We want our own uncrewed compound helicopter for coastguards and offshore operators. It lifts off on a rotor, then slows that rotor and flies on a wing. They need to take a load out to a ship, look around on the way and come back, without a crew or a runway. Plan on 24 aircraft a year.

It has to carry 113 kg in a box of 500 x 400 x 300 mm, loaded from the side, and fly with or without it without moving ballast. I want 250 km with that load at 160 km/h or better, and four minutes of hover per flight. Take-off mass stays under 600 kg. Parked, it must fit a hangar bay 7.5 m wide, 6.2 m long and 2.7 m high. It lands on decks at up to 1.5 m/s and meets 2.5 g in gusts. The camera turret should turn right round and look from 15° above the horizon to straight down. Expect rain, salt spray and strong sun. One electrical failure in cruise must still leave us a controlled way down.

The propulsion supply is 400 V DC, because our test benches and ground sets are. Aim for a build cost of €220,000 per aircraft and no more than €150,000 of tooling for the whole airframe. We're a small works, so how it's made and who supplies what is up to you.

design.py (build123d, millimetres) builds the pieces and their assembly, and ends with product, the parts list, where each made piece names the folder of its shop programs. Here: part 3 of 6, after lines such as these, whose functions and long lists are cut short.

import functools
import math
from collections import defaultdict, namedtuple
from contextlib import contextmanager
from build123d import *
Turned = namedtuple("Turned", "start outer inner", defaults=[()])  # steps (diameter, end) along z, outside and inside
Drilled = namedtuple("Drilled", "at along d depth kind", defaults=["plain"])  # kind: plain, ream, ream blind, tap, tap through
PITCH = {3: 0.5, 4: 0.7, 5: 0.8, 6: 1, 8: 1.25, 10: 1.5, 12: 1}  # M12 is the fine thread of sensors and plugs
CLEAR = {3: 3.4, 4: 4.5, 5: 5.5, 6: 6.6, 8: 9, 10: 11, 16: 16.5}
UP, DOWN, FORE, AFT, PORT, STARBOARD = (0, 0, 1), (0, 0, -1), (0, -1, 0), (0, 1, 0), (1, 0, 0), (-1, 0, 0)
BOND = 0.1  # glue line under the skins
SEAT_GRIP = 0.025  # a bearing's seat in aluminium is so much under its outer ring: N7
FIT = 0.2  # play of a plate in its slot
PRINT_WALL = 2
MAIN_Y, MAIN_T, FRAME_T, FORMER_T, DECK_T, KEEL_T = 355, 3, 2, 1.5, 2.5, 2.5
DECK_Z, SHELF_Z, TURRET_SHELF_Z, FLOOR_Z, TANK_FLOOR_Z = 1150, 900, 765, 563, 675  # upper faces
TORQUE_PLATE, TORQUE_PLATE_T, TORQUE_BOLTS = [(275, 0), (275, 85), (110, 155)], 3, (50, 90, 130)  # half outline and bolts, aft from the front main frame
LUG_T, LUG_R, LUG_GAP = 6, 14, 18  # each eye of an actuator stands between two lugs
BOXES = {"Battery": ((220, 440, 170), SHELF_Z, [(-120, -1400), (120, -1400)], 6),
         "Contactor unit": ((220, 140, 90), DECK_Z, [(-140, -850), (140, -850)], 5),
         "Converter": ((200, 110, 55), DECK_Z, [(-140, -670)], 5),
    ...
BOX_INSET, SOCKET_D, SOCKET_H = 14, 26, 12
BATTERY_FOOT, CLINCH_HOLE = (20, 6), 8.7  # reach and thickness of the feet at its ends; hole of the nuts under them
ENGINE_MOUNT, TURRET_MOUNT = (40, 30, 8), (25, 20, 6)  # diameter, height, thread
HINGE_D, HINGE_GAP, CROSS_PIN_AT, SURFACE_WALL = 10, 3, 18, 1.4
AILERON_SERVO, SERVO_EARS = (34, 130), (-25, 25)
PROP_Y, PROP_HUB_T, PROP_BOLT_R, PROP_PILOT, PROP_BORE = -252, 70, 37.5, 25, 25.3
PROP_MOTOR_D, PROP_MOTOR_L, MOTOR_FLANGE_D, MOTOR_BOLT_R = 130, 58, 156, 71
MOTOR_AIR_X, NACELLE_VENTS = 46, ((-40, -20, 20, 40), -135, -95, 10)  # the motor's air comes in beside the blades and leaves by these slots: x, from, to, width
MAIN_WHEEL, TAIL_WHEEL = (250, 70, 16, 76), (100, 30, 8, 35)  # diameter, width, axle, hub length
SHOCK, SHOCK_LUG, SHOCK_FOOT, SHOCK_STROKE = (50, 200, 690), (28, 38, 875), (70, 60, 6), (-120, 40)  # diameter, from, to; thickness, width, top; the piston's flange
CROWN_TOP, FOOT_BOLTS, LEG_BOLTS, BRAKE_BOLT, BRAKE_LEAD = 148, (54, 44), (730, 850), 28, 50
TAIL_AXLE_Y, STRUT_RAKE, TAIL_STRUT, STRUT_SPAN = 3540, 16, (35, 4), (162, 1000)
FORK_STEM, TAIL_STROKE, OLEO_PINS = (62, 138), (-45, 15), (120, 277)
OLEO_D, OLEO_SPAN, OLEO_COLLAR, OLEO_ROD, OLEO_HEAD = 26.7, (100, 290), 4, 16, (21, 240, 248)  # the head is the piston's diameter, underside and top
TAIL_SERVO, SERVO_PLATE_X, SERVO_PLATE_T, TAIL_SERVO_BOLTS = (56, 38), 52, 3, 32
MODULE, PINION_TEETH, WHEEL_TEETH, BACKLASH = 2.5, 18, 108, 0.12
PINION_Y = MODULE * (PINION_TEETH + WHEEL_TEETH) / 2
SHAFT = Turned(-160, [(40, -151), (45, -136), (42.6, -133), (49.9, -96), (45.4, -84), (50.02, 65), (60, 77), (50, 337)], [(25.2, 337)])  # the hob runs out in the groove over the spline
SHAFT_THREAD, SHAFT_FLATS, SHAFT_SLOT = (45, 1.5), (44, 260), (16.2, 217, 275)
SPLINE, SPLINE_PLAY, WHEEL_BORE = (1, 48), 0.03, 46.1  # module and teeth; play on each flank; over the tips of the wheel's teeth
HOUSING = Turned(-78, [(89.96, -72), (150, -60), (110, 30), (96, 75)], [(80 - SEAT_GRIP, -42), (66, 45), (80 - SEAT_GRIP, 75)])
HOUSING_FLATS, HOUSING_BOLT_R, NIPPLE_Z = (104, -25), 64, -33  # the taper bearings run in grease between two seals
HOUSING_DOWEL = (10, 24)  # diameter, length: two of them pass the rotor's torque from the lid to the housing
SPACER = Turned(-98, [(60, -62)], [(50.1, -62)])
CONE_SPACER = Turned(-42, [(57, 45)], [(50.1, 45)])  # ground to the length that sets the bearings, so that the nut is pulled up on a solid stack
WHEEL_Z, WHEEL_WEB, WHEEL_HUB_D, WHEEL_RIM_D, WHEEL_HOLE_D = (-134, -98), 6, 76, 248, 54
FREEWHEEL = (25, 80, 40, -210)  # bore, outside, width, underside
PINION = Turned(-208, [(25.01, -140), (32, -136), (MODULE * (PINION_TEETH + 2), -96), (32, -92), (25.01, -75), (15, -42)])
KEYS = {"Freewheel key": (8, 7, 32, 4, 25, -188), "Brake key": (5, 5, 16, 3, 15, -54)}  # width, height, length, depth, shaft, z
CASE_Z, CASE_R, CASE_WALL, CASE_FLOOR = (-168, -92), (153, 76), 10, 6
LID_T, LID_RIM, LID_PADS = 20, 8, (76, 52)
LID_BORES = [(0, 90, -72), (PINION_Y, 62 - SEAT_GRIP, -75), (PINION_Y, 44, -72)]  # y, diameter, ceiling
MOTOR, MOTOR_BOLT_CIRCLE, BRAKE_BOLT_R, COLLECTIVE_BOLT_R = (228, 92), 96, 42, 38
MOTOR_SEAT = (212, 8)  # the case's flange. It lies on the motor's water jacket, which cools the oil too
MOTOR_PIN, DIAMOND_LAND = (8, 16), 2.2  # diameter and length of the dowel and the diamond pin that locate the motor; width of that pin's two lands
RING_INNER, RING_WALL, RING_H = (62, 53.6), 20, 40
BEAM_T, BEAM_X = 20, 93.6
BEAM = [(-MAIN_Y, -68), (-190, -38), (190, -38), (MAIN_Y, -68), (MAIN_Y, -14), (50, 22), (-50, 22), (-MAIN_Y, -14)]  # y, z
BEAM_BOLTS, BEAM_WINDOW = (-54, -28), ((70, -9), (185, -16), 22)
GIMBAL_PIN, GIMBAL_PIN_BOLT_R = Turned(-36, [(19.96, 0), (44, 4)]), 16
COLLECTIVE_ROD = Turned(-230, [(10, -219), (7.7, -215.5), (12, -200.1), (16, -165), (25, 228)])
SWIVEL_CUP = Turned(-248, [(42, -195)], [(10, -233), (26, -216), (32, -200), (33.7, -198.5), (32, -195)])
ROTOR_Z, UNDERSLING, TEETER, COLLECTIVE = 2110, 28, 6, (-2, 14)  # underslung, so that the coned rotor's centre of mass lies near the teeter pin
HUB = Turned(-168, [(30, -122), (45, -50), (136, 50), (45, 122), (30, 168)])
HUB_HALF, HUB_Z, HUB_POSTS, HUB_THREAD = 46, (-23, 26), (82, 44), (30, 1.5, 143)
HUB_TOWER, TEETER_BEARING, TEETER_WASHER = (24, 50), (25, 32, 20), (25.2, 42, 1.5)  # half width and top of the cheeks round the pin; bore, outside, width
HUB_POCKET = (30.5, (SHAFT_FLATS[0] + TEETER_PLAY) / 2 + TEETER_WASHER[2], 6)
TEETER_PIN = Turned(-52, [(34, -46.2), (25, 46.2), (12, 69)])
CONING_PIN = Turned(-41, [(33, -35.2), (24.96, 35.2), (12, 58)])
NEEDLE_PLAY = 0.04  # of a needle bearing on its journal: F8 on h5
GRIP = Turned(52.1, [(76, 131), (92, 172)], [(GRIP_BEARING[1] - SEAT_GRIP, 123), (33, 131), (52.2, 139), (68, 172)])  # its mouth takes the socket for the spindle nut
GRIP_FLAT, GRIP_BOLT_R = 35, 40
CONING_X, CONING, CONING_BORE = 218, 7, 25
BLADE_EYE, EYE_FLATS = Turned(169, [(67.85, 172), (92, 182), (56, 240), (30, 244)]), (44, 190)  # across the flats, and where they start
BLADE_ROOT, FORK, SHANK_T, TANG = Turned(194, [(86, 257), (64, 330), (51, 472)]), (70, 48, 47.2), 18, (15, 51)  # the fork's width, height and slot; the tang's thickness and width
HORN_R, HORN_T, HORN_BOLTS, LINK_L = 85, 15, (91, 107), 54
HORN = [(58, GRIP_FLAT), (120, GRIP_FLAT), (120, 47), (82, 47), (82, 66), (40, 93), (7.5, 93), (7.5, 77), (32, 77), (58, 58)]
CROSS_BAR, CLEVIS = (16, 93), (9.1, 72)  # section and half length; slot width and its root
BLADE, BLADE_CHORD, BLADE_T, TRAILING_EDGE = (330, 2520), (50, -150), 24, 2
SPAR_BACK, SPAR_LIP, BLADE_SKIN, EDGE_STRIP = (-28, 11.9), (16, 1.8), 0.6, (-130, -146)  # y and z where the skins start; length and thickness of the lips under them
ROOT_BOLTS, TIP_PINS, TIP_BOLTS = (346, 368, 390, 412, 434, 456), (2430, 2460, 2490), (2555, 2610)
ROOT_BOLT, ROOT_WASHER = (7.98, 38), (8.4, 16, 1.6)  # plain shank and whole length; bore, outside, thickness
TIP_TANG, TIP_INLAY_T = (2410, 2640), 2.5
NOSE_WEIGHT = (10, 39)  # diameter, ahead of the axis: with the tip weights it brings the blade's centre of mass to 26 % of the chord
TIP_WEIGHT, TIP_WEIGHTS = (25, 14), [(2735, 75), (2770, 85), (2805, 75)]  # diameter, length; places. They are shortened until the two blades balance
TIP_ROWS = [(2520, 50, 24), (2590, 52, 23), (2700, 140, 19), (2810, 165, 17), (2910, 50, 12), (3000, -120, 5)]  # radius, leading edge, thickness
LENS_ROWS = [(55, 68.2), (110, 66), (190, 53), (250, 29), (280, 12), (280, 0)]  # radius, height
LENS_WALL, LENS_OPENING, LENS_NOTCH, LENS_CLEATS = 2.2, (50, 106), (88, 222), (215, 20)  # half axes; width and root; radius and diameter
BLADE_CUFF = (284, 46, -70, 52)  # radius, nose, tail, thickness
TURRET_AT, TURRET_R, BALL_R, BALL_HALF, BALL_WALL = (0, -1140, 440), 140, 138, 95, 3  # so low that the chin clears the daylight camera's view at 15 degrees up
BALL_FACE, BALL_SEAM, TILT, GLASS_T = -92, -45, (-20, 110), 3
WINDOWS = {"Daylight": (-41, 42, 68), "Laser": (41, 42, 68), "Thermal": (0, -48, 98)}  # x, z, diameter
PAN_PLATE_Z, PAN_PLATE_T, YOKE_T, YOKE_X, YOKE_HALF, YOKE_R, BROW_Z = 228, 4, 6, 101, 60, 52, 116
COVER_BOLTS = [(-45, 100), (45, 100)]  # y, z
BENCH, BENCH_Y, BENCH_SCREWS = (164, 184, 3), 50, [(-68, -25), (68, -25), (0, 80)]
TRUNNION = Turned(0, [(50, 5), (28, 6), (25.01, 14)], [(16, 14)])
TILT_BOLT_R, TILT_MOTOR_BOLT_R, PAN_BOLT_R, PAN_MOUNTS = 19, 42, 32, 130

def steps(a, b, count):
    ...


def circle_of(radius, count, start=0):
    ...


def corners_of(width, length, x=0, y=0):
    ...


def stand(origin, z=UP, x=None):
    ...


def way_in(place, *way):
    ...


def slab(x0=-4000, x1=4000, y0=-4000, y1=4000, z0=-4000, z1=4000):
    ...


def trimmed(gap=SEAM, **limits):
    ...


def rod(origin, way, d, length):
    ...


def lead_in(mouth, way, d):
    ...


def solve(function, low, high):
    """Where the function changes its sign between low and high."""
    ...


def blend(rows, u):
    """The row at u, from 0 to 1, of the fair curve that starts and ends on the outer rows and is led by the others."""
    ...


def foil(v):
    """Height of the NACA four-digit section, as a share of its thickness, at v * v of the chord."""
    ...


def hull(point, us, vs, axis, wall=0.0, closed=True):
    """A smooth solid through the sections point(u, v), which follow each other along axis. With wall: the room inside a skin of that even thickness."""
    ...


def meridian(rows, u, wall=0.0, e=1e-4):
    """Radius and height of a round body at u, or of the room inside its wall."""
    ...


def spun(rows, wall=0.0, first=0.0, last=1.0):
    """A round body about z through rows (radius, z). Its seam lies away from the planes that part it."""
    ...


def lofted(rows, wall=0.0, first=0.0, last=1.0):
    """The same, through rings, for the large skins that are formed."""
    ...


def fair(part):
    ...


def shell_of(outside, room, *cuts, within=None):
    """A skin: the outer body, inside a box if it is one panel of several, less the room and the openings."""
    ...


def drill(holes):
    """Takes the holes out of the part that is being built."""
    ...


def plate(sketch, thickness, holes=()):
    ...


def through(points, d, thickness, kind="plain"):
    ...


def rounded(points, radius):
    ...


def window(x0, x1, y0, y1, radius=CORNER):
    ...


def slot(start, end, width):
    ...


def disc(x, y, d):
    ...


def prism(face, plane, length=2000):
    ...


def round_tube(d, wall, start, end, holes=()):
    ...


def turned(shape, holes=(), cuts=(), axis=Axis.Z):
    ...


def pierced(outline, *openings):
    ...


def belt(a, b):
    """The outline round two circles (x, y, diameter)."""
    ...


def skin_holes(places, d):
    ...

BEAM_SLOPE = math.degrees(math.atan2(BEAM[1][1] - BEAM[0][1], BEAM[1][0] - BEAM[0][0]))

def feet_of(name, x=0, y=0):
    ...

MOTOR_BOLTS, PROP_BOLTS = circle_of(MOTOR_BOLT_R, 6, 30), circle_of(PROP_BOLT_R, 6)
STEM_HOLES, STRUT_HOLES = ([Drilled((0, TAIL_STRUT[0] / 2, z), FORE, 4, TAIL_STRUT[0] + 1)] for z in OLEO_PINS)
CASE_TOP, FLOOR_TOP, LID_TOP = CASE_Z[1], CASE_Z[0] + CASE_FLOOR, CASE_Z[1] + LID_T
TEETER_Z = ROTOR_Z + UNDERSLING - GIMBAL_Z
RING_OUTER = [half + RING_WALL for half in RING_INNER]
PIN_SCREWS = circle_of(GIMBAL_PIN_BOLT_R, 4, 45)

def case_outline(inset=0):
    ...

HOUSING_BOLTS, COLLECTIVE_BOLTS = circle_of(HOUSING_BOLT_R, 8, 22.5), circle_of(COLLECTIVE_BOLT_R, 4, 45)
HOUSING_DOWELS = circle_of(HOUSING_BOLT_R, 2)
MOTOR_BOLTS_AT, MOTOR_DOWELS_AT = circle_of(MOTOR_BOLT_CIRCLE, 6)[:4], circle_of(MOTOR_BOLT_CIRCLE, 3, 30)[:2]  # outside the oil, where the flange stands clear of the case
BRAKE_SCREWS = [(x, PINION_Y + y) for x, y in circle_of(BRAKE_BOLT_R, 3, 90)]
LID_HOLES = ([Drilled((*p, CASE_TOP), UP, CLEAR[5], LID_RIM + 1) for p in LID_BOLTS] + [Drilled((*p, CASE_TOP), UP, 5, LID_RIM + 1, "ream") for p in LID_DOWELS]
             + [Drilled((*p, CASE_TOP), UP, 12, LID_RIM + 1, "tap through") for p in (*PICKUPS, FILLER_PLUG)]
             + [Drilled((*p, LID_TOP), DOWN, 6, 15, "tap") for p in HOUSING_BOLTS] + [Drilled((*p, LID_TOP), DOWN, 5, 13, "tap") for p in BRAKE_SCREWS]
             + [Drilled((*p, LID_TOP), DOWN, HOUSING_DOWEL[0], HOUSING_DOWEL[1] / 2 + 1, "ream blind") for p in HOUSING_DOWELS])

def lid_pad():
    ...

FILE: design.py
def make_case_lid():
    with BuildPart() as lid:
        add(prism(case_outline(), Plane.XY.offset(CASE_TOP), LID_RIM))
        add(prism(lid_pad(), Plane.XY.offset(CASE_TOP), LID_T))
        for y, d, ceiling in LID_BORES:
            add(rod((0, y, ceiling), DOWN, d, 50), mode=Mode.SUBTRACT)
        add(lead_in((0, LID_BORES[0][0], LID_TOP), DOWN, LID_BORES[0][1]), mode=Mode.SUBTRACT)
        add(lead_in((0, PINION_Y, CASE_TOP), UP, LID_BORES[1][1]), mode=Mode.SUBTRACT)
        drill(LID_HOLES)
    return lid.part


def tooth_gaps(teeth, z0, z1):
    """The spaces between involute teeth of 20 degrees, with a tooth's middle on +x."""
    pitch, pressure = MODULE * teeth / 2, math.radians(20)
    base, root, tip = pitch * math.cos(pressure), pitch - 1.25 * MODULE, pitch + 1.25 * MODULE
    involute = lambda angle: math.tan(angle) - angle
    half = lambda r: (math.pi * MODULE / 2 - BACKLASH) / (2 * pitch) + involute(pressure) - involute(math.acos(min(base / r, 1)))
    polar = lambda r, angle: Vector(r * math.cos(angle), r * math.sin(angle), z0)
    radii = steps(max(base, root), tip, 5)
    left, right = [polar(r, half(r)) for r in radii], [polar(r, 2 * math.pi / teeth - half(r)) for r in radii]
    floor = [left[0], polar(root, half(root)), polar(root, 2 * math.pi / teeth - half(root)), right[0]] if root < base else [left[0], right[0]]
    gap = Face(Wire([Edge.make_spline(left), Edge.make_line(left[-1], right[-1]), Edge.make_spline(right), *Wire.make_polygon(floor, close=False).edges()]))
    return [Solid.extrude(gap, (0, 0, z1 - z0)).rotate(Axis.Z, 360 * k / teeth) for k in range(teeth)]


WHEEL = Turned(WHEEL_Z[0], [(MODULE * (WHEEL_TEETH + 2), WHEEL_Z[1])], [(SHAFT_THREAD[0], WHEEL_Z[1])])
WHEEL_RECESS = (WHEEL_Z[1] - WHEEL_Z[0] - WHEEL_WEB) / 2
WHEEL_HOLES = [Drilled((*p, WHEEL_Z[1] - WHEEL_RECESS), DOWN, WHEEL_HOLE_D, WHEEL_WEB + 1) for p in circle_of((WHEEL_HUB_D + WHEEL_RIM_D) / 4, 8)]


def spline_outline(root, tip, play=0.0):
    """The shaft's spline between two diameters, with a tooth's middle on +x. Its flanks are so short that they are drawn straight"""
    module, teeth = SPLINE
    pitch, pressure = module * teeth / 2, math.radians(20)
    involute = lambda angle: math.tan(angle) - angle
    half = lambda r: (math.pi * module / 4 + play) / pitch + involute(pressure) - involute(math.acos(pitch * math.cos(pressure) / r))
    tooth = [(d / 2, side * half(d / 2)) for d, side in ((root, -1), (tip, -1), (tip, 1), (root, 1))]
    return rounded([(r * math.cos(angle + 2 * math.pi * k / teeth), r * math.sin(angle + 2 * math.pi * k / teeth)) for k in range(teeth) for r, angle in tooth], 0)


def wheel_bore():
    return spline_outline(WHEEL_BORE, SPLINE[0] * (SPLINE[1] + 2.3), SPLINE_PLAY)


def make_gear_wheel():
    recesses = [round_tube(WHEEL_RIM_D, (WHEEL_RIM_D - WHEEL_HUB_D) / 2, z - WHEEL_RECESS, z + WHEEL_RECESS) for z in WHEEL_Z]
    return turned(WHEEL, WHEEL_HOLES, [*recesses, prism(wheel_bore(), Plane.XY.offset(WHEEL_Z[0] - 1)), tooth_gaps(WHEEL_TEETH, WHEEL_Z[0] - 1, WHEEL_Z[1] + 1)])


def keyway(name):
    """The keyway's outline (y, z) and the x of its floor."""
    width, _, length, depth, shaft, z = KEYS[name]
    return slot((0, z - (length - width) / 2), (0, z + (length - width) / 2), width), shaft / 2 - depth


def keyway_cut(name):
    outline, floor = keyway(name)
    return prism(outline, Plane.YZ.offset(floor), 20)


PINION_FACE = (PINION.outer[1][1], PINION.outer[2][1])


def make_pinion():
    return turned(PINION, cuts=[keyway_cut("Freewheel key"), keyway_cut("Brake key"), tooth_gaps(PINION_TEETH, PINION_FACE[0] - 1, PINION_FACE[1] + 1)])


SHAFT_HOLES = [Drilled((0, SHAFT_FLATS[0] / 2, TEETER_Z), FORE, TEETER_PIN.outer[1][0] - 0.03, SHAFT_FLATS[0] + 1, "ream")]


def shaft_slot():
    width, z0, z1 = SHAFT_SLOT
    return window(-width / 2, width / 2, z0, z1, 5.5)


SPLINE_SPAN = (SHAFT.outer[2][1] - 1, SHAFT.outer[3][1] + 0.5)


def make_rotor_shaft():
    flats = [slab(y0=SHAFT_FLATS[0] / 2, z0=SHAFT_FLATS[1]), slab(y1=-SHAFT_FLATS[0] / 2, z0=SHAFT_FLATS[1])]
    (module, teeth), (low, high) = SPLINE, SPLINE_SPAN
    gaps = pierced(disc(0, 0, module * (teeth + 6)), spline_outline(module * (teeth - 2.5), module * (teeth + 2.3))).face()
    return turned(SHAFT, SHAFT_HOLES, [*flats, prism(gaps, Plane.XY.offset(low), high - low), prism(shaft_slot(), Plane.XZ.offset(-100))])


HOUSING_HOLES = ([Drilled((*p, HOUSING.outer[0][1]), UP, CLEAR[6], 13) for p in HOUSING_BOLTS] + [Drilled((*p, HOUSING.outer[0][1]), UP, HOUSING_DOWEL[0], 13, "ream") for p in HOUSING_DOWELS]
                 + [Drilled((0, side * HOUSING_FLATS[0] / 2, 0), (0, -side, 0), 23, 17, "ream blind") for side in (1, -1)]
                 + [Drilled((HOUSING.outer[2][0] / 2, 0, NIPPLE_Z), STARBOARD, 6, (HOUSING.outer[2][0] - HOUSING.inner[1][0]) / 2 + 1, "tap through")])


def make_mast_housing():
    return turned(HOUSING, HOUSING_HOLES, [slab(y0=HOUSING_FLATS[0] / 2, z0=HOUSING_FLATS[1]), slab(y1=-HOUSING_FLATS[0] / 2, z0=HOUSING_FLATS[1])])


def make_shaft_spacer():
    return turned(SPACER)


def make_cone_spacer():
    return turned(CONE_SPACER)


RING_HOLES = [hole for side in (1, -1) for hole in (Drilled((side * RING_OUTER[0], 0, 0), (-side, 0, 0), 23, RING_WALL + 1, "ream"), Drilled((0, side * RING_OUTER[1], 0), (0, -side, 0), 20, RING_WALL + 1, "ream"),
                                                    *(Drilled((x, side * RING_OUTER[1], z), (0, -side, 0), 5, 14, "tap") for x, z in PIN_SCREWS))]


def ring_outlines():
    return [window(-x, x, -y, y, r) for (x, y), r in ((RING_OUTER, 25), (RING_INNER, 12))]


def make_gimbal_ring():
    return plate(pierced(*ring_outlines()), RING_H, RING_HOLES)


BEAM_HOLES = (through([(0, 0)], 20, BEAM_T, "ream") + through(PIN_SCREWS, 5, BEAM_T, "tap through")
              + [Drilled((side * MAIN_Y, z, 0), (-side, 0, 0), 10, 25, "tap") for side in (1, -1) for z in BEAM_BOLTS]
              + [Drilled(tuple(Vector(BEAM[0]) + Vector(y, 0).rotate(Axis.Z, BEAM_SLOPE)), tuple(Vector(0, 1).rotate(Axis.Z, BEAM_SLOPE)), 8, 15, "tap") for y in TORQUE_BOLTS])


def make_mast_beam():
    (y0, z0), (y1, z1), width = BEAM_WINDOW
    return plate(pierced(rounded(BEAM, 0), *(slot((side * y0, z0), (side * y1, z1), width) for side in (1, -1))), BEAM_T, BEAM_HOLES)


GIMBAL_PIN_HOLES = [Drilled((*p, GIMBAL_PIN.outer[1][1]), DOWN, CLEAR[5], 5) for p in PIN_SCREWS]
ROD_HOLES = [Drilled((0, 0, COLLECTIVE_ROD.outer[-1][1]), DOWN, 8, 20, "tap")]


def make_gimbal_pin():
    return turned(GIMBAL_PIN, GIMBAL_PIN_HOLES)


def make_collective_rod():
    return turned(COLLECTIVE_ROD, ROD_HOLES)


def make_swivel_cup():
    return turned(SWIVEL_CUP)


# Rotor head

BAR_HOLES = through([(0, 0)], 8.2, CROSS_BAR[0]) + [Drilled((CROSS_BAR[0] / 2, side * HORN_R, 0), STARBOARD, 6, CROSS_BAR[0] + 1) for side in (1, -1)]
HUB_HOLES = [Drilled((*p, HUB_Z[1]), DOWN, 5, 10, "tap") for p in corners_of(*HUB_POSTS)]
TEETER_SEAT = TEETER_BEARING[1] - SEAT_GRIP
GRIP_BOLTS = circle_of(GRIP_BOLT_R, 8, 22.5)
GRIP_HOLES = [Drilled((GRIP.outer[1][1], *p), STARBOARD, 6, 17, "tap") for p in GRIP_BOLTS] + [Drilled((x, GRIP_FLAT, 0), FORE, 6, 10, "tap through") for x in HORN_BOLTS]
HORN_HOLES = [Drilled((x, GRIP_FLAT, 0), AFT, CLEAR[6], 13) for x in HORN_BOLTS] + [Drilled((HORN[6][0], HORN_R, 0), PORT, 6, 15, "tap")]

EYE_HOLES = [Drilled((BLADE_EYE.outer[0][1], *p), PORT, CLEAR[6], 11) for p in GRIP_BOLTS] + [Drilled((CONING_X, EYE_FLATS[0] / 2, 0), FORE, 28, EYE_FLATS[0] + 1, "ream")]
DROOP_STOP = BLADE_EYE.outer[-1][1]
CONED = [Pos(CONING_X, 0, 0) * Rot(0, -angle, 0) * Pos(-CONING_X, 0, 0) for angle in (CONING / 2, CONING)]
ROOT_HOLES = [Drilled((CONING_X, -FORK[0] / 2, 0), AFT, CONING_BORE, FORK[0] + 1, "ream")] + through([(x, 0) for x in ROOT_BOLTS], 8, TANG[0], "ream")
BLADE_HOLES = through([(x, 0) for x in ROOT_BOLTS + TIP_PINS], 8, BLADE_T, "ream")
TIP_TANG_HOLES = through([(x, 0) for x in TIP_PINS + TIP_BOLTS], 8, TANG[0], "ream")
TIP_HOLES = through([(x, 0) for x in TIP_BOLTS], 7.9, BLADE_T)


def clevis_slots():
    return [window(-CLEVIS[0] / 2, CLEVIS[0] / 2, side * CLEVIS[1], side * (CROSS_BAR[1] + 10), 3.5) for side in (1, -1)]


def make_cross_bar():
    return plate(pierced(window(-CROSS_BAR[0] / 2, CROSS_BAR[0] / 2, -CROSS_BAR[1], CROSS_BAR[1], 0), *clevis_slots()), CROSS_BAR[0], BAR_HOLES)


def hub_pocket():
    x, y, r = HUB_POCKET
    return window(-x, x, -y, y, r)


def make_rotor_hub():
    half, top = HUB_TOWER
    faces = [slab(z0=top), slab(x0=half, z0=HUB_Z[1]), slab(x1=-half, z0=HUB_Z[1]), slab(z1=HUB_Z[0]), slab(y0=HUB_HALF), slab(y1=-HUB_HALF)]
    seats = [rod((0, -HUB_HALF, UNDERSLING), AFT, TEETER_SEAT, 2 * HUB_HALF), *(lead_in((0, side * HUB_HALF, UNDERSLING), (0, -side, 0), TEETER_SEAT) for side in (1, -1))]
    return turned(HUB, HUB_HOLES, [*faces, prism(hub_pocket(), Plane.XY.offset(-100)), *seats], Axis.X)


def make_teeter_pin():
    return turned(TEETER_PIN)


def make_coning_pin():
    return turned(CONING_PIN)


def horn_groove():
    """Its walls take the horn's moment off the screws."""
    return Plane.XZ.offset(-GRIP_FLAT) * window(GRIP.start - 8, HORN[1][0] + 5, -HORN_T / 2 - 0.03, HORN_T / 2 + 0.03, 4)


def make_blade_grip():
    return turned(GRIP, GRIP_HOLES, [Solid.extrude(horn_groove(), (0, 20, 0))], Axis.X)


def make_pitch_horn():
    return plate(rounded(HORN, 3.5), HORN_T, HORN_HOLES)


def make_blade_eye():
    """The lower half of its end is the droop stop, and the upper half ends the coning."""
    flats = [slab(x0=EYE_FLATS[1], y0=EYE_FLATS[0] / 2).rotate(Axis.X, turn) for turn in (0, 180)]
    return turned(BLADE_EYE, EYE_HOLES, [*flats, *(at * slab(x0=DROOP_STOP, z0=-5, z1=20) for at in CONED)], Axis.X)


def fork_slot():
    return window(BLADE_ROOT.start - 12, DROOP_STOP, -FORK[2] / 2, FORK[2] / 2, 5.5)


def make_blade_root():
    flats = [cut.rotate(Axis.X, turn) for cut in (slab(y0=FORK[0] / 2), slab(z0=FORK[1] / 2), slab(x0=BLADE_ROOT.outer[0][1], z0=SHANK_T / 2), slab(x0=BLADE[0], z0=TANG[0] / 2)) for turn in (0, 180)]
    return turned(BLADE_ROOT, ROOT_HOLES, [*flats, prism(fork_slot(), Plane.XY.offset(-100))], Axis.X)


def blade_point(v, nose=BLADE_CHORD[0], tail=BLADE_CHORD[1], thickness=BLADE_T + 0.6):
    return nose + (tail - nose) * v * v, thickness * foil(abs(v)) * (1 if v > 0 else -1)


def blade_outline(*shape):
    edge = [blade_point(v, *shape) for v in steps(-0.99, 0.99, 24)]
    return Wire([Edge.make_spline(edge, parameters=steps(0, 1, 24)), Edge.make_line(edge[-1], edge[0])])


SKIN_SLOPE = math.atan2(SPAR_BACK[1] - TRAILING_EDGE / 2, SPAR_BACK[0] - BLADE_CHORD[1])
SKIN_WIDTH = (SPAR_BACK[0] - BLADE_CHORD[1]) / math.cos(SKIN_SLOPE) - BOND


def under_skin(y, more=0.0):
    """The point at y of the face that the upper skin is bonded to."""
    return y, round(SPAR_BACK[1] + (y - SPAR_BACK[0]) * math.tan(SKIN_SLOPE) - (BLADE_SKIN + BOND + more) / math.cos(SKIN_SLOPE), 2)


def blade_section():
    """The spar's extrusion: flat lands for the bolts, a cell for the tangs, a bore for the nose weight and two lips for the skins."""
    (back, _), (lip, lip_t) = SPAR_BACK, SPAR_LIP
    last = math.sqrt((BLADE_CHORD[0] - back) / (BLADE_CHORD[0] - BLADE_CHORD[1]))
    edge = [blade_point(v) for v in steps(-last, last, 24)]
    rear = [under_skin(back), under_skin(back - lip), under_skin(back - lip, lip_t), under_skin(back, lip_t)]
    with BuildSketch() as section:
        closing = Wire.make_polygon([edge[-1], *rear, *((y, -z) for y, z in rear[::-1]), edge[0]], close=False)
        add(Face(Wire([*(Edge.make_three_point_arc(*edge[k:k + 3]) for k in range(0, len(edge) - 1, 2)), *closing.edges()])))
        Rectangle(1000, BLADE_T, mode=Mode.INTERSECT)
        Rectangle(TANG[1] + FIT, TANG[0] + FIT, mode=Mode.SUBTRACT)
        add(disc(NOSE_WEIGHT[1], 0, NOSE_WEIGHT[0] + FIT), mode=Mode.SUBTRACT)
    return section.sketch


def make_rotor_blade():
    with BuildPart() as blade:
        extrude(Plane.YZ.offset(BLADE[0]) * blade_section(), amount=BLADE[1] - BLADE[0], dir=PORT)
        drill(BLADE_HOLES)
    return blade.part


def make_blade_skin():
    return plate(pierced(window(*BLADE, -SKIN_WIDTH, 0, 0)), BLADE_SKIN)


def edge_strip_section():
    side = [under_skin(y) for y in EDGE_STRIP]
    return pierced(rounded(side + [(y, -z) for y, z in side[::-1]], 0))


def make_edge_strip():
    with BuildPart() as strip:
        extrude(Plane.YZ.offset(BLADE[0]) * edge_strip_section(), amount=BLADE[1] - BLADE[0], dir=PORT)
    return strip.part


def make_nose_weight():
    with BuildPart() as weight:
        add(rod((BLADE[0], 0, 0), PORT, NOSE_WEIGHT[0], BLADE[1] - BLADE[0]))
    return weight.part


def tip_surface(u, v):
    r, nose, thickness = blend(TIP_ROWS, u)
    y, z = blade_point(v, nose, BLADE_CHORD[1], thickness)
    return Vector(r, y, z + TRAILING_EDGE / 2 * v ** 3)


def tip_plan():
    """The tip's straight edges, seen from above."""
    return window(BLADE[1], TIP_ROWS[-1][0], BLADE_CHORD[1], max(row[1] for row in TIP_ROWS), 0)


def tang_outline(start, play=0.0):
    return window(start, TIP_TANG[1] + play, -TANG[1] / 2 - play, TANG[1] / 2 + play, 8 + play)


def tip_body():
    return hull(tip_surface, steps(0, 1, 15), steps(-1, 1, 24), PORT, closed=False)


def make_blade_tip():
    with BuildPart() as tip:
        add(tip_body())
        add(prism(tang_outline(BLADE[1] - 20, BOND), Plane.XY.offset(-TANG[0] / 2 - BOND)), mode=Mode.SUBTRACT)
        add([rod((*p, -BLADE_T), UP, TIP_WEIGHT[0] + FIT, 2 * BLADE_T) for p in TIP_WEIGHTS], mode=Mode.SUBTRACT)
        drill(TIP_HOLES)
    return tip.part


def make_tip_tang():
    return plate(pierced(tang_outline(TIP_TANG[0])), TANG[0], TIP_TANG_HOLES)


def make_tip_inlay():
    """It closes the tang's pocket, and is faired with filler."""
    return plate(pierced(tang_outline(BLADE[1] + BOND), *(disc(x, 0, 8.2) for x in TIP_BOLTS)), TIP_INLAY_T)


def make_tip_weight():
    with BuildPart() as weight:
        Cylinder(TIP_WEIGHT[0] / 2, TIP_WEIGHT[1])
    return weight.part


def make_blade_cuff():
    x, *shape = BLADE_CUFF
    with BuildPart() as cuff:
        add(Solid.make_loft([Plane.YZ.offset(x) * blade_outline(*shape), Plane.YZ.offset(BLADE[0]) * blade_outline()]))
        add(rod((x - 5, 0, 0), PORT, BLADE_ROOT.outer[1][0] + FIT, 100).intersect(slab(z0=-(SHANK_T + FIT) / 2, z1=(SHANK_T + FIT) / 2)).solid(), mode=Mode.SUBTRACT)
    return cuff.part


def on_lens(r, turn):
    """A place on the hub fairing's upper face, its z pointing outward."""
    u = solve(lambda u: meridian(LENS_ROWS, u)[0] - r, 0, 0.8)
    (r, z), (r1, z1) = meridian(LENS_ROWS, u), meridian(LENS_ROWS, u, 1)
    return Rot(0, 0, turn) * stand((r, 0, z), (r - r1, 0, z - z1), AFT)


CLEAT_TURNS = (55, 125, 235, 305)
LENS_NOTCHES = [window(side * LENS_NOTCH[1], side * (LENS_ROWS[-1][0] + 30), -LENS_NOTCH[0] / 2, LENS_NOTCH[0] / 2, 12) for side in (1, -1)]
LOWER_LENS_OPENINGS = [*LENS_NOTCHES, Face(Wire.make_ellipse(*LENS_OPENING))]
LENS_HOLES = [Drilled((*p, LENS_ROWS[0][1]), DOWN, CLEAR[5], 5) for p in corners_of(*HUB_POSTS)] + skin_holes([on_lens(LENS_CLEATS[0], turn) for turn in CLEAT_TURNS], 4)


def lens(limits, openings, holes=()):
    with BuildPart() as shell:
        add(lofted(LENS_ROWS))
        add(limits, mode=Mode.INTERSECT)
        add(lofted(LENS_ROWS, LENS_WALL, 0, 1.03), mode=Mode.SUBTRACT)
        for opening in openings:
            add(prism(opening, Plane.XY.offset(-100)), mode=Mode.SUBTRACT)
        drill(holes)
    return fair(shell.part)


def make_upper_hub_fairing():
    return lens(trimmed(z0=0), LENS_NOTCHES, LENS_HOLES)


def make_lower_hub_fairing():
    return lens(trimmed(y0=0, z0=0), LOWER_LENS_OPENINGS)


def make_fairing_cleat():
    at = on_lens(LENS_CLEATS[0], 0)
    with BuildPart() as cleat:
        add(rod((LENS_CLEATS[0] - 3, 0, 0), UP, LENS_CLEATS[1], 100))
        add(spun(LENS_ROWS, LENS_WALL + 0.02, 0, 1.03), mode=Mode.INTERSECT)
        mirror(about=Plane.XY)
        add(rod(at.position, way_in(at, 0, 0, -1), 2.8, 16), mode=Mode.SUBTRACT)
    return cleat.part


# Turret

TILT_BOLTS, TILT_MOTOR_BOLTS, PAN_BOLTS = circle_of(TILT_BOLT_R, 4, 45), circle_of(TILT_MOTOR_BOLT_R, 4, 45), circle_of(PAN_BOLT_R, 4, 45)
ARM_SCREWS = [(side * (YOKE_X + YOKE_T / 2), y) for side in (1, -1) for y in (-45, 0, 45)]
ARM_LEAD = (22, PAN_PLATE_Z - 14, 16)  # y, z and diameter of the cable way
ARM_HOLES = through(COVER_BOLTS, 4, YOKE_T, "tap through") + [Drilled((y, PAN_PLATE_Z, 0), FORE, 3, 9, "tap") for _, y in ARM_SCREWS[:3]]
MOTOR_ARM_HOLES = ARM_HOLES + through(TILT_MOTOR_BOLTS, 4, YOKE_T, "tap through")
TRUNNION_HOLES = [Drilled((*p, 0), UP, 4, 6, "tap through") for p in TILT_BOLTS]
TILT_BEARING, TILT_SEAT = (25, 37, 7), 36.99


def ball_body(wall=0.0, face=0.0):
    return Solid.make_sphere(BALL_R - wall).rotate(Axis.Y, 90).intersect(slab(x0=wall - BALL_HALF, x1=BALL_HALF - wall, y0=BALL_FACE + face)).solid()


def make_ball_shell():
    with BuildPart() as ball:
        for x, z in BENCH_SCREWS:
            add(rod((x, BENCH_Y + BENCH[2], z), AFT, 12, BALL_R))
        add(ball_body(1, 1), mode=Mode.INTERSECT)
        add(ball_body().cut(ball_body(BALL_WALL, 2 * GLASS_T), slab(y1=BALL_SEAM)))
        drill([Drilled((x, BENCH_Y + BENCH[2], z), AFT, 2.8, 14) for x, z in BENCH_SCREWS])
        for y, z, d in [(0, 0, TRUNNION.inner[0][0]), *((*p, CLEAR[4]) for p in TILT_BOLTS)]:
            add(rod((-BALL_R, y, z), PORT, d, 2 * BALL_R), mode=Mode.SUBTRACT)
    return ball.part


def make_ball_face():
    cuts = [rod((x, BALL_FACE - 1, z), AFT, d + more, depth + 1) for x, z, d in WINDOWS.values() for more, depth in ((FIT, GLASS_T), (-6, 3 * GLASS_T))]
    return shell_of(ball_body(), ball_body(BALL_WALL, 2 * GLASS_T), *cuts, within=slab(y1=BALL_SEAM))


def sensor_screws(name):
    x, z, d = WINDOWS[name]
    return [(x + dx, z + dz) for dx, dz in circle_of(round(d / 3), 3, 90)]


def make_optical_bench():
    holes = [disc(*p, 4) for p in BENCH_SCREWS] + [disc(*p, CLEAR[4]) for name in WINDOWS for p in sensor_screws(name)] + [disc(x, z, 24) for x, z, _ in WINDOWS.values()]
    return plate(pierced(window(-BENCH[0] / 2, BENCH[0] / 2, -BENCH[1] / 2, BENCH[1] / 2, 45), *holes), BENCH[2])


def yoke_arm(bore, holes):
    with BuildSketch() as arm:
        add(belt((0, 0, 2 * YOKE_R), (0, PAN_PLATE_Z, 2 * YOKE_HALF)))
        add(window(-100, 100, PAN_PLATE_Z, 300, 0), mode=Mode.SUBTRACT)
    return plate(pierced(arm.sketch, disc(0, 0, bore), disc(0, 90, 50), disc(*ARM_LEAD)), YOKE_T, holes)


def make_motor_arm():
    return yoke_arm(TRUNNION.outer[0][0] + 2, MOTOR_ARM_HOLES)


def make_bearing_arm():
    return yoke_arm(TILT_SEAT, ARM_HOLES)


def make_pan_plate():
    holes = [disc(0, 0, 24), *(disc(*p, CLEAR[5]) for p in PAN_BOLTS), *(disc(*p, CLEAR[3]) for p in ARM_SCREWS)]
    return plate(pierced(disc(0, 0, 2 * TURRET_R), *holes), PAN_PLATE_T)


def make_trunnion():
    return turned(TRUNNION, TRUNNION_HOLES)


@functools.cache
def yoke_shell():
    def drum(r, top):
        bowl, side = Edge.make_three_point_arc((0, 0, -r), (-0.6 * r, 0, -0.8 * r), (-r, 0, 0)), Wire.make_polygon([(-r, 0, 0), (-r, 0, top), (0, 0, top), (0, 0, -r)], close=False)
        return Solid.revolve(Face(Wire([bowl, *side.edges()])), 360, Axis.Z)
    cheek, face = BALL_HALF + 1.5, YOKE_X + YOKE_T
    with BuildPart() as cover:
        add(drum(TURRET_R, PAN_PLATE_Z))
        add(drum(TURRET_R - PRINT_WALL, PAN_PLATE_Z + 5).cut(slab(x1=cheek + PRINT_WALL, z1=BROW_Z + PRINT_WALL)), mode=Mode.SUBTRACT)
        add(slab(x1=BOND), mode=Mode.SUBTRACT)
        add(slab(x1=cheek, z1=BROW_Z), mode=Mode.SUBTRACT)
        add(ball_body(BALL_HALF - cheek, -100), mode=Mode.SUBTRACT)
        add(prism(slot((0, 8), (0, 300), 2 * YOKE_HALF + 4), Plane.YZ, face), mode=Mode.SUBTRACT)
        for y, z in COVER_BOLTS:
            add(rod((face, y, z), PORT, 14, 50).intersect(drum(TURRET_R - 1, PAN_PLATE_Z)).solid())
            add(rod((face + 4, y, z), PORT, 8.5, 50), mode=Mode.SUBTRACT)
            add(rod((face - 1, y, z), PORT, CLEAR[4], 50), mode=Mode.SUBTRACT)
    return cover.part


def make_yoke_cover():  # split from its cap at the tilt axis, to fit the printer
    return shell_of(yoke_shell(), slab(z1=0))


def make_yoke_cap():
    return shell_of(yoke_shell(), slab(z0=0))


# Bought parts

HEADS = {"ISO4762": {3: (5.5, 3, 2.5), 4: (7, 4, 3), 5: (8.5, 5, 4), 6: (10, 6, 5), 8: (13, 8, 6), 10: (16, 10, 8), 16: (24, 16, 14)},
         "ISO7380": {4: (7.6, 2.2, 2.5), 5: (9.5, 2.75, 3), 6: (10.5, 3.3, 4), 8: (14, 4.4, 5), 10: (17.5, 5.5, 6)}}  # diameter, height, key
NUTS = {6: (10, 5.2, 7), 8: (13, 6.8, 9.2), 10: (16, 8.4, 11.4), 12: (18, 10.8, 14.4), 16: (24, 14.8, 19.6)}  # ISO7040: flats, height of the hexagon and in all
ROD_END = (6, 12.7, 9, 6.75)  # bore, ball, its width, the eye's width
ACTUATOR_EYE = (8, 15.88, 12, 9)
ACTUATOR_NOSE, ACTUATOR_LEADS = 330, [(0, 42, 120), (0, 42, 170)]  # one for each lane
SENSOR_FRONT = BALL_FACE + 2 * GLASS_T + 2


def lathe_form(*corners):
    """A round part through corners (diameter, z)."""
    return Solid.revolve(Face(Wire.make_polygon([(d / 2, 0, z) for d, z in corners])), 360, Axis.Z)


def hexagon(flats, z0, z1):
    return prism(rounded(circle_of(flats / math.sqrt(3), 6), 0), Plane.XY.offset(z0), z1 - z0)


def unit(bodies, cuts=()):
    with BuildPart() as part:
        for body in bodies:
            add(body)
        for cut in cuts:
            add(cut, mode=Mode.SUBTRACT)
    return part.part


def sleeve(bore, d, z0, z1):
    return unit([lathe_form((bore, z0), (d, z0), (d, z1), (bore, z1))])


def make_grommet(hole, bore, panel):
    lip = hole + min(4, hole // 7)
    half = [(bore, panel / 2 + 2), (hole, panel / 2 + 2), (lip, panel / 2 + 0.8), (lip, panel / 2), (hole, panel / 2)]
    return unit([lathe_form(*half, *((d, -z) for d, z in half[::-1]))])


def make_clinch_nut():
    return unit([lathe_form((6, -0.9), (CLINCH_HOLE, -0.9), (CLINCH_HOLE, 0), (11, 0), (11, 4), (6, 4))])


def tapped(points, d, z, depth):
    """Threads of a bought part; a negative depth runs down."""
    return [{"male": False, "d": d, "pitch": PITCH[d], "from": [x, y, z], "to": [x, y, z + depth]} for x, y in points]


def bores(threads):
    return [rod(t["from"], Vector(t["to"]) - Vector(t["from"]), t["d"], math.dist(t["from"], t["to"])) for t in threads]


def make_screw(standard, d, length):
    head, height, key = HEADS[standard][d]
    crown = [(head, 0.9 * height), (0.9 * head, height)] if standard == "ISO4762" else [(head, 0.2 * height), (0.85 * head, 0.55 * height), (0.55 * head, height)]
    return unit([lathe_form((0, -length), (0.85 * d, -length), (d, 0.08 * d - length), (d, 0), (head, 0), *crown, (0, height))], [hexagon(key, 0.45 * height, height)])


def make_tapping_screw():
    return unit([lathe_form((0, -13), (0.7, -13), (3.5, -10.2), (3.5, 0), (6.6, 0), (6.6, 1.7), (4.5, 2.9), (0, 2.9))], [slab(-1.8, 1.8, -0.4, 0.4, 1.2), slab(-0.4, 0.4, -1.8, 1.8, 1.2)])


def make_nut(d):
    flats, height, top = NUTS[d]
    return unit([hexagon(flats, 0, height), lathe_form((0, 0), (0.94 * flats, 0), (0.94 * flats, height), (0.8 * flats, top), (0, top))], [rod((0, 0, 0), UP, d, top)])


def make_thin_nut(d, flats, height):
    return unit([hexagon(flats, 0, height)], [rod((0, 0, 0), UP, d, height)])


def make_slotted_nut(d, outside, height):
    return unit([sleeve(d, outside, 0, height)], [slab(outside / 2 - 2.5, outside, -3, 3).rotate(Axis.Z, turn) for turn in (0, 90, 180, 270)])


def make_wing_pin():
    return unit([lathe_form((0, -80), (12, -80), (12, -60), (15.97, -60), (15.97, 0), (24, 0), (24, 11), (0, 11))], [hexagon(8, 5, 11)])


def make_eye_bolt():
    grip = LUG_GAP + 2 * LUG_T
    return unit([lathe_form((0, -grip - 11), (6, -grip - 11), (6, -grip), (7.98, -grip), (7.98, 0), (13, 0), (13, 5.5), (0, 5.5))], [hexagon(4, 2.5, 5.5)])


def make_blade_bolt():
    """Its plain shank runs through the whole blade, so that no thread bears on the spar."""
    shank, length = ROOT_BOLT
    return unit([make_screw("ISO7380", 8, length)], [sleeve(shank, CLEAR[8], -BLADE_T, 0)])


def make_needle_bearing(bore, d, width):
    return sleeve(bore + NEEDLE_PLAY, d, 0, width)


def make_grease_nipple():
    return unit([rod((0, 0, -5.5), UP, 6, 6), hexagon(7, 0, 3), lathe_form((0, 3), (4.5, 3), (4.5, 6.5), (6.5, 8), (5, 10), (0, 10))])


def make_dowel(d, length):
    return unit([lathe_form((0, 0), (0.8 * d, 0), (d, d / 10), (d, length - d / 10), (0.8 * d, length), (0, length))])


def make_diamond_pin(d, length):
    """Its shank is a press fit. Its head is relieved along x, toward the other pin, and bears only on two lands."""
    half, land = d / 2, DIAMOND_LAND / 2
    reliefs = [rounded([(side * land, half), (side * 0.7 * half, 0), (side * land, -half), (side * d, -half), (side * d, half)], 0) for side in (1, -1)]
    body = lathe_form((0, 0), (0.8 * d, 0), (d + 0.02, d / 10), (d + 0.02, length / 2), (d - 0.01, length / 2), (d - 0.01, length - d / 10), (0.8 * d, length), (0, length))
    return unit([body], [prism(relief, Plane.XY.offset(length / 2)) for relief in reliefs])


def make_spring_pin(length):
    return sleeve(2.4, 4, 0, length)


def make_bush(bore, d, length, flange, thickness):
    return unit([lathe_form((bore, thickness), (flange, thickness), (flange, 0), (d, 0), (d, thickness - length), (bore, thickness - length))])


def make_race(bore, d, width, outer):
    middle, side = bore + 0.32 * (d - bore) + 0.06 * outer, d if outer else bore
    track = [(middle, 0), (middle, 0.25 * width), (middle + 0.3 * width, 0.4 * width), (middle + 0.3 * width, 0.6 * width), (middle, 0.75 * width), (middle, width)]
    return unit([lathe_form((side, width), (side, 0), *track)])


def make_mast_cone():
    return unit([lathe_form((50, 0), (70, 0), (62, 20), (50, 20))])


def make_mast_cup():
    return unit([lathe_form((68.3, 4.5), (80, 4.5), (80, 20), (62.1, 20))])


def make_seal(bore, d, width):
    return unit([lathe_form((bore + 3, 0), (d, 0), (d, width), (d - 3, width), (d - 3, 2), (bore + 5, 2), (bore + 5, width - 1), (bore, width - 1), (bore, width - 2.5))])


def make_circlip(bore, d, gap):
    return unit([sleeve(bore, d, 0, 1.2)], [slab(-gap / 2, gap / 2, y1=0)])


def make_key(name):
    width, height, *_ = KEYS[name]
    outline, floor = keyway(name)
    return unit([prism(outline, Plane.YZ.offset(floor), height)])


def hub_keyway(name):
    width, height, _, depth, shaft, _ = KEYS[name]
    return slab(0, shaft / 2 - depth + height + 0.3, -width / 2, width / 2)


def make_freewheel_race(outer):
    bore, d, width, z = FREEWHEEL
    return sleeve(52.1, d, z, z + width) if outer else unit([sleeve(bore, 52, z, z + width)], [hub_keyway("Freewheel key")])


def make_standoff(d, flats, length, stud=0):
    return unit([hexagon(flats, 0, length), rod((0, 0, -stud), UP, d, stud + 1)], [rod((0, 0, length), DOWN, d, 10)])


def make_mount(d, height, thread):
    return unit([rod((0, 0, 0), UP, d, height)], bores(mount_threads(d, height, thread)))


def mount_threads(_, height, thread):
    return tapped([(0, 0)], thread, 0, thread) + tapped([(0, 0)], thread, height, -thread)


def eye(sizes, d, z=0):
    """A ball eye whose bore runs along x: its ring and its socket."""
    return rod((-sizes[3] / 2, 0, z), PORT, d, sizes[3]), Pos(0, 0, z) * Solid.make_sphere(sizes[1] / 2 + 0.03).rotate(Axis.Y, 90)


def make_ball(bore, d, width, _):
    return unit([Solid.make_sphere(d / 2).intersect(slab(z0=-width / 2, z1=width / 2)).solid()], [rod((0, 0, -d), UP, bore, 2 * d)])


def make_actuator_ball():
    """Its inner ring is as wide as the fork."""
    return unit([make_ball(*ACTUATOR_EYE), sleeve(ACTUATOR_EYE[0], 10.4, BOND / 2 - LUG_GAP / 2, LUG_GAP / 2 - BOND / 2)])


def make_male_rod_end():
    ring, socket = eye(ROD_END, 20)
    return unit([ring, rod((0, 0, 8), UP, 6, 28)], [socket])


def make_female_rod_end():
    ring, socket = eye(ROD_END, 18)
    return unit([ring, rod((0, 0, -7.7), DOWN, 10, 22.3), hexagon(11, -30, -25).rotate(Axis.Z, 30)], [socket, rod((0, 0, -30), UP, 6, 12)])


def make_cyclic_actuator():
    ring, socket = eye(ACTUATOR_EYE, 24)
    barrel = lathe_form((0, 10), (12, 10), (12, 34), (58, 56), (58, 200), (42, 210), (42, ACTUATOR_NOSE), (0, ACTUATOR_NOSE))
    return unit([ring, barrel, *(rod((0, 0, z), AFT, SOCKET_D, y) for _, y, z in ACTUATOR_LEADS)], [socket, rod((0, 0, ACTUATOR_NOSE), DOWN, 20.1, 190)])


def make_cyclic_ram():
    ring, socket = eye(ACTUATOR_EYE, 24)
    return unit([ring, lathe_form((0, -10), (12, -10), (12, -45), (20, -55), (20, -270), (0, -270))], [socket])


COLLECTIVE_LEADS = [(0, -42, -390), (0, -42, -355)]  # one for each lane


def make_collective_actuator():
    top = CASE_Z[0]
    barrel = lathe_form((0, top), (52, top), (52, -262), (60, -270), (60, -420), (0, -420))
    cuts = [rod((0, 0, top), DOWN, 44, 88), rod((0, 0, top), DOWN, 20.1, 150), *(rod((*p, top), DOWN, CLEAR[6], 8) for p in COLLECTIVE_BOLTS)]
    return unit([barrel, prism(window(-33, 33, -33, 33, 5), Plane.XY.offset(top - 8), 8), *(rod((0, 0, z), FORE, SOCKET_D, -y) for _, y, z in COLLECTIVE_LEADS)], cuts)


def make_collective_ram():
    z = SWIVEL_CUP.start
    return unit([lathe_form((0, z + 13), (10, z + 13), (10, z), (20, z), (20, z - 62), (0, z - 62))])


MOTOR_THREADS = tapped(MOTOR_BOLTS_AT, 8, CASE_Z[0], -18)
MOTOR_LEADS = [(x, -30, CASE_Z[0] - MOTOR[1] - SOCKET_H) for x in (-70, 70)]
MOTOR_PORT = (MOTOR[0] / 2 + SOCKET_H, 0, CASE_Z[0] - MOTOR[1] / 2)  # of the water jacket, one on each side


def make_rotor_motor():
    (d, height), top = MOTOR, CASE_Z[0]
    case = lathe_form((0, top), (MOTOR_SEAT[0], top), (d, top - 12), (d, top - height + 12), (d - 30, top - height), (0, top - height))
    ports = [*(rod(p, UP, 34, 2 * SOCKET_H) for p in MOTOR_LEADS), rod(MOTOR_PORT, STARBOARD, 20, 2 * MOTOR_PORT[0])]
    return unit([case, *ports], [*bores(MOTOR_THREADS), *(rod((*p, top), DOWN, 8.02, 10) for p in MOTOR_DOWELS_AT), rod((0, 0, top), DOWN, 90.2, 76), sleeve(90, 200.2, top - 62, top - 30)])


def make_motor_disc():
    top = CASE_Z[0]
    return unit([lathe_form((0, top - 2), (90, top - 2), (90, top - 30.1), (200, top - 30.1), (200, top - 61.9), (90, top - 61.9), (90, top - 75.9), (0, top - 75.9))],
                [rod((0, 0, FREEWHEEL[3]), UP, FREEWHEEL[1] - 0.04, 50), rod((0, 0, top), DOWN, 56, 46)])


BRAKE_H = 34


def make_brake_body():
    return unit([rod((0, 0, LID_TOP), UP, 100, BRAKE_H)], [rod((0, 0, LID_TOP), UP, 30.2, BRAKE_H - 2), sleeve(30, 70.2, LID_TOP + 6, LID_TOP + 14), *(rod((x, y - PINION_Y, LID_TOP), UP, CLEAR[5], BRAKE_H) for x, y in BRAKE_SCREWS)])


def make_brake_disc():
    return unit([sleeve(15, 30, LID_TOP + 2, LID_TOP + 28), sleeve(20, 70, LID_TOP + 6.1, LID_TOP + 13.9)], [hub_keyway("Brake key")])


PICKUP_L = CASE_TOP + LID_RIM - (WHEEL_Z[1] - WHEEL_RECESS) - 1


def make_speed_pickup():
    return unit([rod((0, 0, -PICKUP_L), UP, 12, PICKUP_L + 16), hexagon(17, 0, 6)])


def make_chip_plug():
    return unit([rod((0, 0, -12), UP, 12, 13), hexagon(17, 0, 6)])


def make_filler_plug():
    return unit([rod((0, 0, -LID_RIM), UP, 12, LID_RIM + 1), hexagon(17, 0, 6), rod((0, 0, 6), UP, 16, 9)], [rod((0, 0, -LID_RIM), UP, 5, 18)])


PROP_MOTOR_THREADS = tapped(PROP_BOLTS, 8, 0, -21)


def make_propeller_stator():
    z = -PROP_MOTOR_L
    return unit([lathe_form((0, z), (MOTOR_FLANGE_D, z), (MOTOR_FLANGE_D, z + 6), (118, z + 6), (118, -24.1), (30, -24.1), (30, -6), (0, -6))],
                [*(rod((*p, z), UP, CLEAR[5], 6) for p in MOTOR_BOLTS), *(rod((x, 0, z), UP, 22, PROP_MOTOR_L) for x in (-MOTOR_AIR_X, MOTOR_AIR_X))])


def make_propeller_bell():
    z, d = 7 - PROP_MOTOR_L, PROP_MOTOR_D
    return unit([lathe_form((0, 10), (PROP_PILOT - 0.05, 10), (PROP_PILOT - 0.05, 0), (d - 20, 0), (d, -10), (d, z), (118.4, z), (118.4, -24), (30.1, -24), (30.1, -5.9), (0, -5.9))],
                [*bores(PROP_MOTOR_THREADS), *(slab(MOTOR_AIR_X, d, -11, 11, -24, -12).rotate(Axis.Z, turn) for turn in range(30, 360, 60))])


def wheel_sizes(d, width, axle, hub):
    return d, width, axle, hub, round(0.5 * d), axle + 6


def make_tyre(*sizes):
    d, width, _, _, rim, _ = wheel_sizes(*sizes)
    with BuildPart() as tyre:
        revolve(Plane.XZ * window(rim / 2, d / 2, -width / 2, width / 2, 0.42 * min(width, (d - rim) / 2)), Axis.Z)
    return tyre.part


def make_wheel_rim(*sizes):
    _, width, _, hub, rim, bore = wheel_sizes(*sizes)
    half = [(bore + 0.1, hub / 2 - 1.1), (bore + 16, hub / 2 - 1.1), (bore + 16, 3), (rim - 6, 3), (rim - 6, 0.4 * width), (rim, 0.4 * width)]
    return unit([lathe_form(*half, *((d, -z) for d, z in half[::-1]))])


def make_wheel_sleeve(*sizes):
    _, _, axle, hub, _, d = wheel_sizes(*sizes)
    half = [(axle + 0.05, hub / 2), (d + 6, hub / 2), (d + 6, hub / 2 - 1), (d, hub / 2 - 1)]
    return unit([lathe_form(*half, *((d, -z) for d, z in half[::-1]))])


WHEEL_BRAKE_THREADS = tapped([(0, BRAKE_BOLT)], 6, MAIN_WHEEL[3] / 2, -12) + tapped([(0, -BRAKE_BOLT)], 6, MAIN_WHEEL[3] / 2, -12)


def make_main_wheel_sleeve():
    """The brake's body lies in the rim's outer dish."""
    _, _, _, hub, rim, bore = wheel_sizes(*MAIN_WHEEL)
    brake = lathe_form((bore, hub / 2), (rim - 10, hub / 2), (rim - 10, 3.1), (bore + 17, 3.1), (bore + 17, hub / 2 - 1), (bore, hub / 2 - 1))
    return unit([make_wheel_sleeve(*MAIN_WHEEL), brake], bores(WHEEL_BRAKE_THREADS))


SHOCK_ROD, SHOCK_HEAD = 35, (44, 490, 500)  # diameter; the piston's diameter, underside and top


def make_shock_strut():
    (d, low, high), (thickness, width, top), (bore, under, over) = SHOCK, SHOCK_LUG, SHOCK_HEAD
    room = lathe_form((0, low), (SHOCK_ROD + 0.1, low), (SHOCK_ROD + 0.1, under + SHOCK_STROKE[0]), (bore + 0.1, under + SHOCK_STROKE[0]), (bore + 0.1, over + SHOCK_STROKE[1]), (0, over + SHOCK_STROKE[1]))
    return unit([rod((0, 0, low), UP, d, high - low), slab(-thickness / 2, thickness / 2, -width / 2, width / 2, high, top)], [room, *(rod((-d, 0, z), PORT, 10.1, 2 * d) for z in LEG_BOLTS)])


def make_shock_piston():
    (width, length, thickness), (d, under, over) = SHOCK_FOOT, SHOCK_HEAD
    foot = prism(window(-width / 2, width / 2, -length / 2, length / 2, 8), Plane.XY.offset(CROWN_TOP), thickness)
    return unit([foot, lathe_form((0, CROWN_TOP), (SHOCK_ROD, CROWN_TOP), (SHOCK_ROD, under), (d, under), (d, over), (0, over))], [rod((*p, CROWN_TOP), UP, CLEAR[6], thickness) for p in corners_of(*FOOT_BOLTS)])


def make_tail_oleo():
    """Its collar bears on the end of the strut."""
    low, (bore, under, over) = STRUT_SPAN[0] - OLEO_COLLAR, OLEO_HEAD
    room = lathe_form((0, low), (OLEO_ROD + 0.1, low), (OLEO_ROD + 0.1, under + TAIL_STROKE[0]), (bore + 0.1, under + TAIL_STROKE[0]), (bore + 0.1, over + TAIL_STROKE[1]), (0, over + TAIL_STROKE[1]))
    barrel = turned(Turned(low, [(TAIL_STRUT[0], STRUT_SPAN[0]), (OLEO_D, OLEO_SPAN[1])]), STRUT_HOLES)
    return unit([barrel], [room])


def make_tail_piston():
    """Its collar bears on the end of the fork's stem."""
    top, (d, under, over) = FORK_STEM[1], OLEO_HEAD
    return turned(Turned(OLEO_SPAN[0], [(OLEO_D, top), (TAIL_STRUT[0], top + OLEO_COLLAR), (OLEO_ROD, under), (d, over)]), STEM_HOLES)


TAIL_SERVO_THREADS = tapped(corners_of(TAIL_SERVO_BOLTS, TAIL_SERVO_BOLTS), 4, 0, -8)


def servo_bore():
    return [lathe_form((0, 0), (HINGE_D + 0.06, 0), (HINGE_D + 0.06, -10), (20.1, -10), (20.1, -20.1), (0, -20.1))]


def make_aileron_servo():
    d, length = AILERON_SERVO
    return unit([rod((0, 0, 0), DOWN, d, length), prism(slot((SERVO_EARS[0], 0), (SERVO_EARS[1], 0), 12), Plane.XY.offset(-8), 8)], [rod((x, 0, 0), DOWN, CLEAR[4], 8) for x in SERVO_EARS] + servo_bore())


def make_tail_servo():
    return unit([rod((0, 0, 0), DOWN, *TAIL_SERVO)], bores(TAIL_SERVO_THREADS) + servo_bore())


def make_servo_shaft(reach):
    return unit([lathe_form((0, -20), (20, -20), (20, -10.1), (9.96, -10.1), (9.96, reach + 10), (0, reach + 10))], [rod((0, -10, reach), AFT, 4, 20)])

PAN_FLANGE_Z = TURRET_SHELF_Z - DECK_T - TURRET_MOUNT[1] - TURRET_AT[2]
PAN_FACE = PAN_PLATE_Z + PAN_PLATE_T
PAN_THREADS, TILT_THREADS = tapped(PAN_BOLTS, 5, PAN_FACE, 10), tapped(TILT_BOLTS, 4, BALL_HALF - YOKE_X - YOKE_T, 9)


def make_pan_drive():
    cuts = [lathe_form((0, PAN_FACE), (60.1, PAN_FACE), (60.1, PAN_FACE + 30), (70.1, PAN_FACE + 30), (70.1, PAN_FACE + 50.1), (0, PAN_FACE + 50.1)),
            *(rod((*p, PAN_FLANGE_Z), DOWN, CLEAR[6], 5) for p in corners_of(PAN_MOUNTS, PAN_MOUNTS))]
    return unit([rod((0, 0, PAN_FLANGE_Z), DOWN, 96, PAN_FLANGE_Z - PAN_FACE - 13), prism(window(-80, 80, -80, 80, 15), Plane.XY.offset(PAN_FLANGE_Z - 5), 5), rod((0, 0, PAN_FLANGE_Z), UP, SOCKET_D, SOCKET_H)], cuts)


def make_pan_output():
    z = PAN_FACE
    return unit([lathe_form((0, z), (80, z), (80, z + 12.5), (60, z + 12.5), (60, z + 30.1), (70, z + 30.1), (70, z + 50), (0, z + 50))], [*bores(PAN_THREADS), rod((0, 0, z), UP, 20, 18)])


def make_tilt_motor():
    return unit([lathe_form((0, 20), (70, 20), (70, 4), (96, 4), (96, 0), (40.1, 0), (40.1, 6), (56.1, 6), (56.1, 16.1), (0, 16.1))], [rod((*p, 0), UP, CLEAR[4], 4) for p in TILT_MOTOR_BOLTS])


def make_tilt_output():
    z = BALL_HALF - YOKE_X - YOKE_T
    return unit([lathe_form((0, z), (50, z), (50, -0.5), (40, -0.5), (40, 6.1), (56, 6.1), (56, 16), (0, 16))], bores(TILT_THREADS))


def sensor_threads(name):
    x, z, _ = WINDOWS[name]
    return tapped([(sx - x, sz - z) for sx, sz in sensor_screws(name)], 4, 0, 10)


def make_sensor(name):
    d, length = WINDOWS[name][2] - 8, BENCH_Y - SENSOR_FRONT
    return unit([lathe_form((0, 0), (d, 0), (d, 55), (d - 10, 60), (d - 10, length - 30), (d, length - 20), (d, length), (d - 8, length), (d - 14, length - 6), (0, length - 2))], bores(sensor_threads(name)))


def make_window(name):
    return unit([rod((0, 0, 0), UP, WINDOWS[name][2], GLASS_T)])


def box_threads(name):
    return [] if name == "Battery" else tapped(feet_of(name), BOXES[name][3], 0, 14)
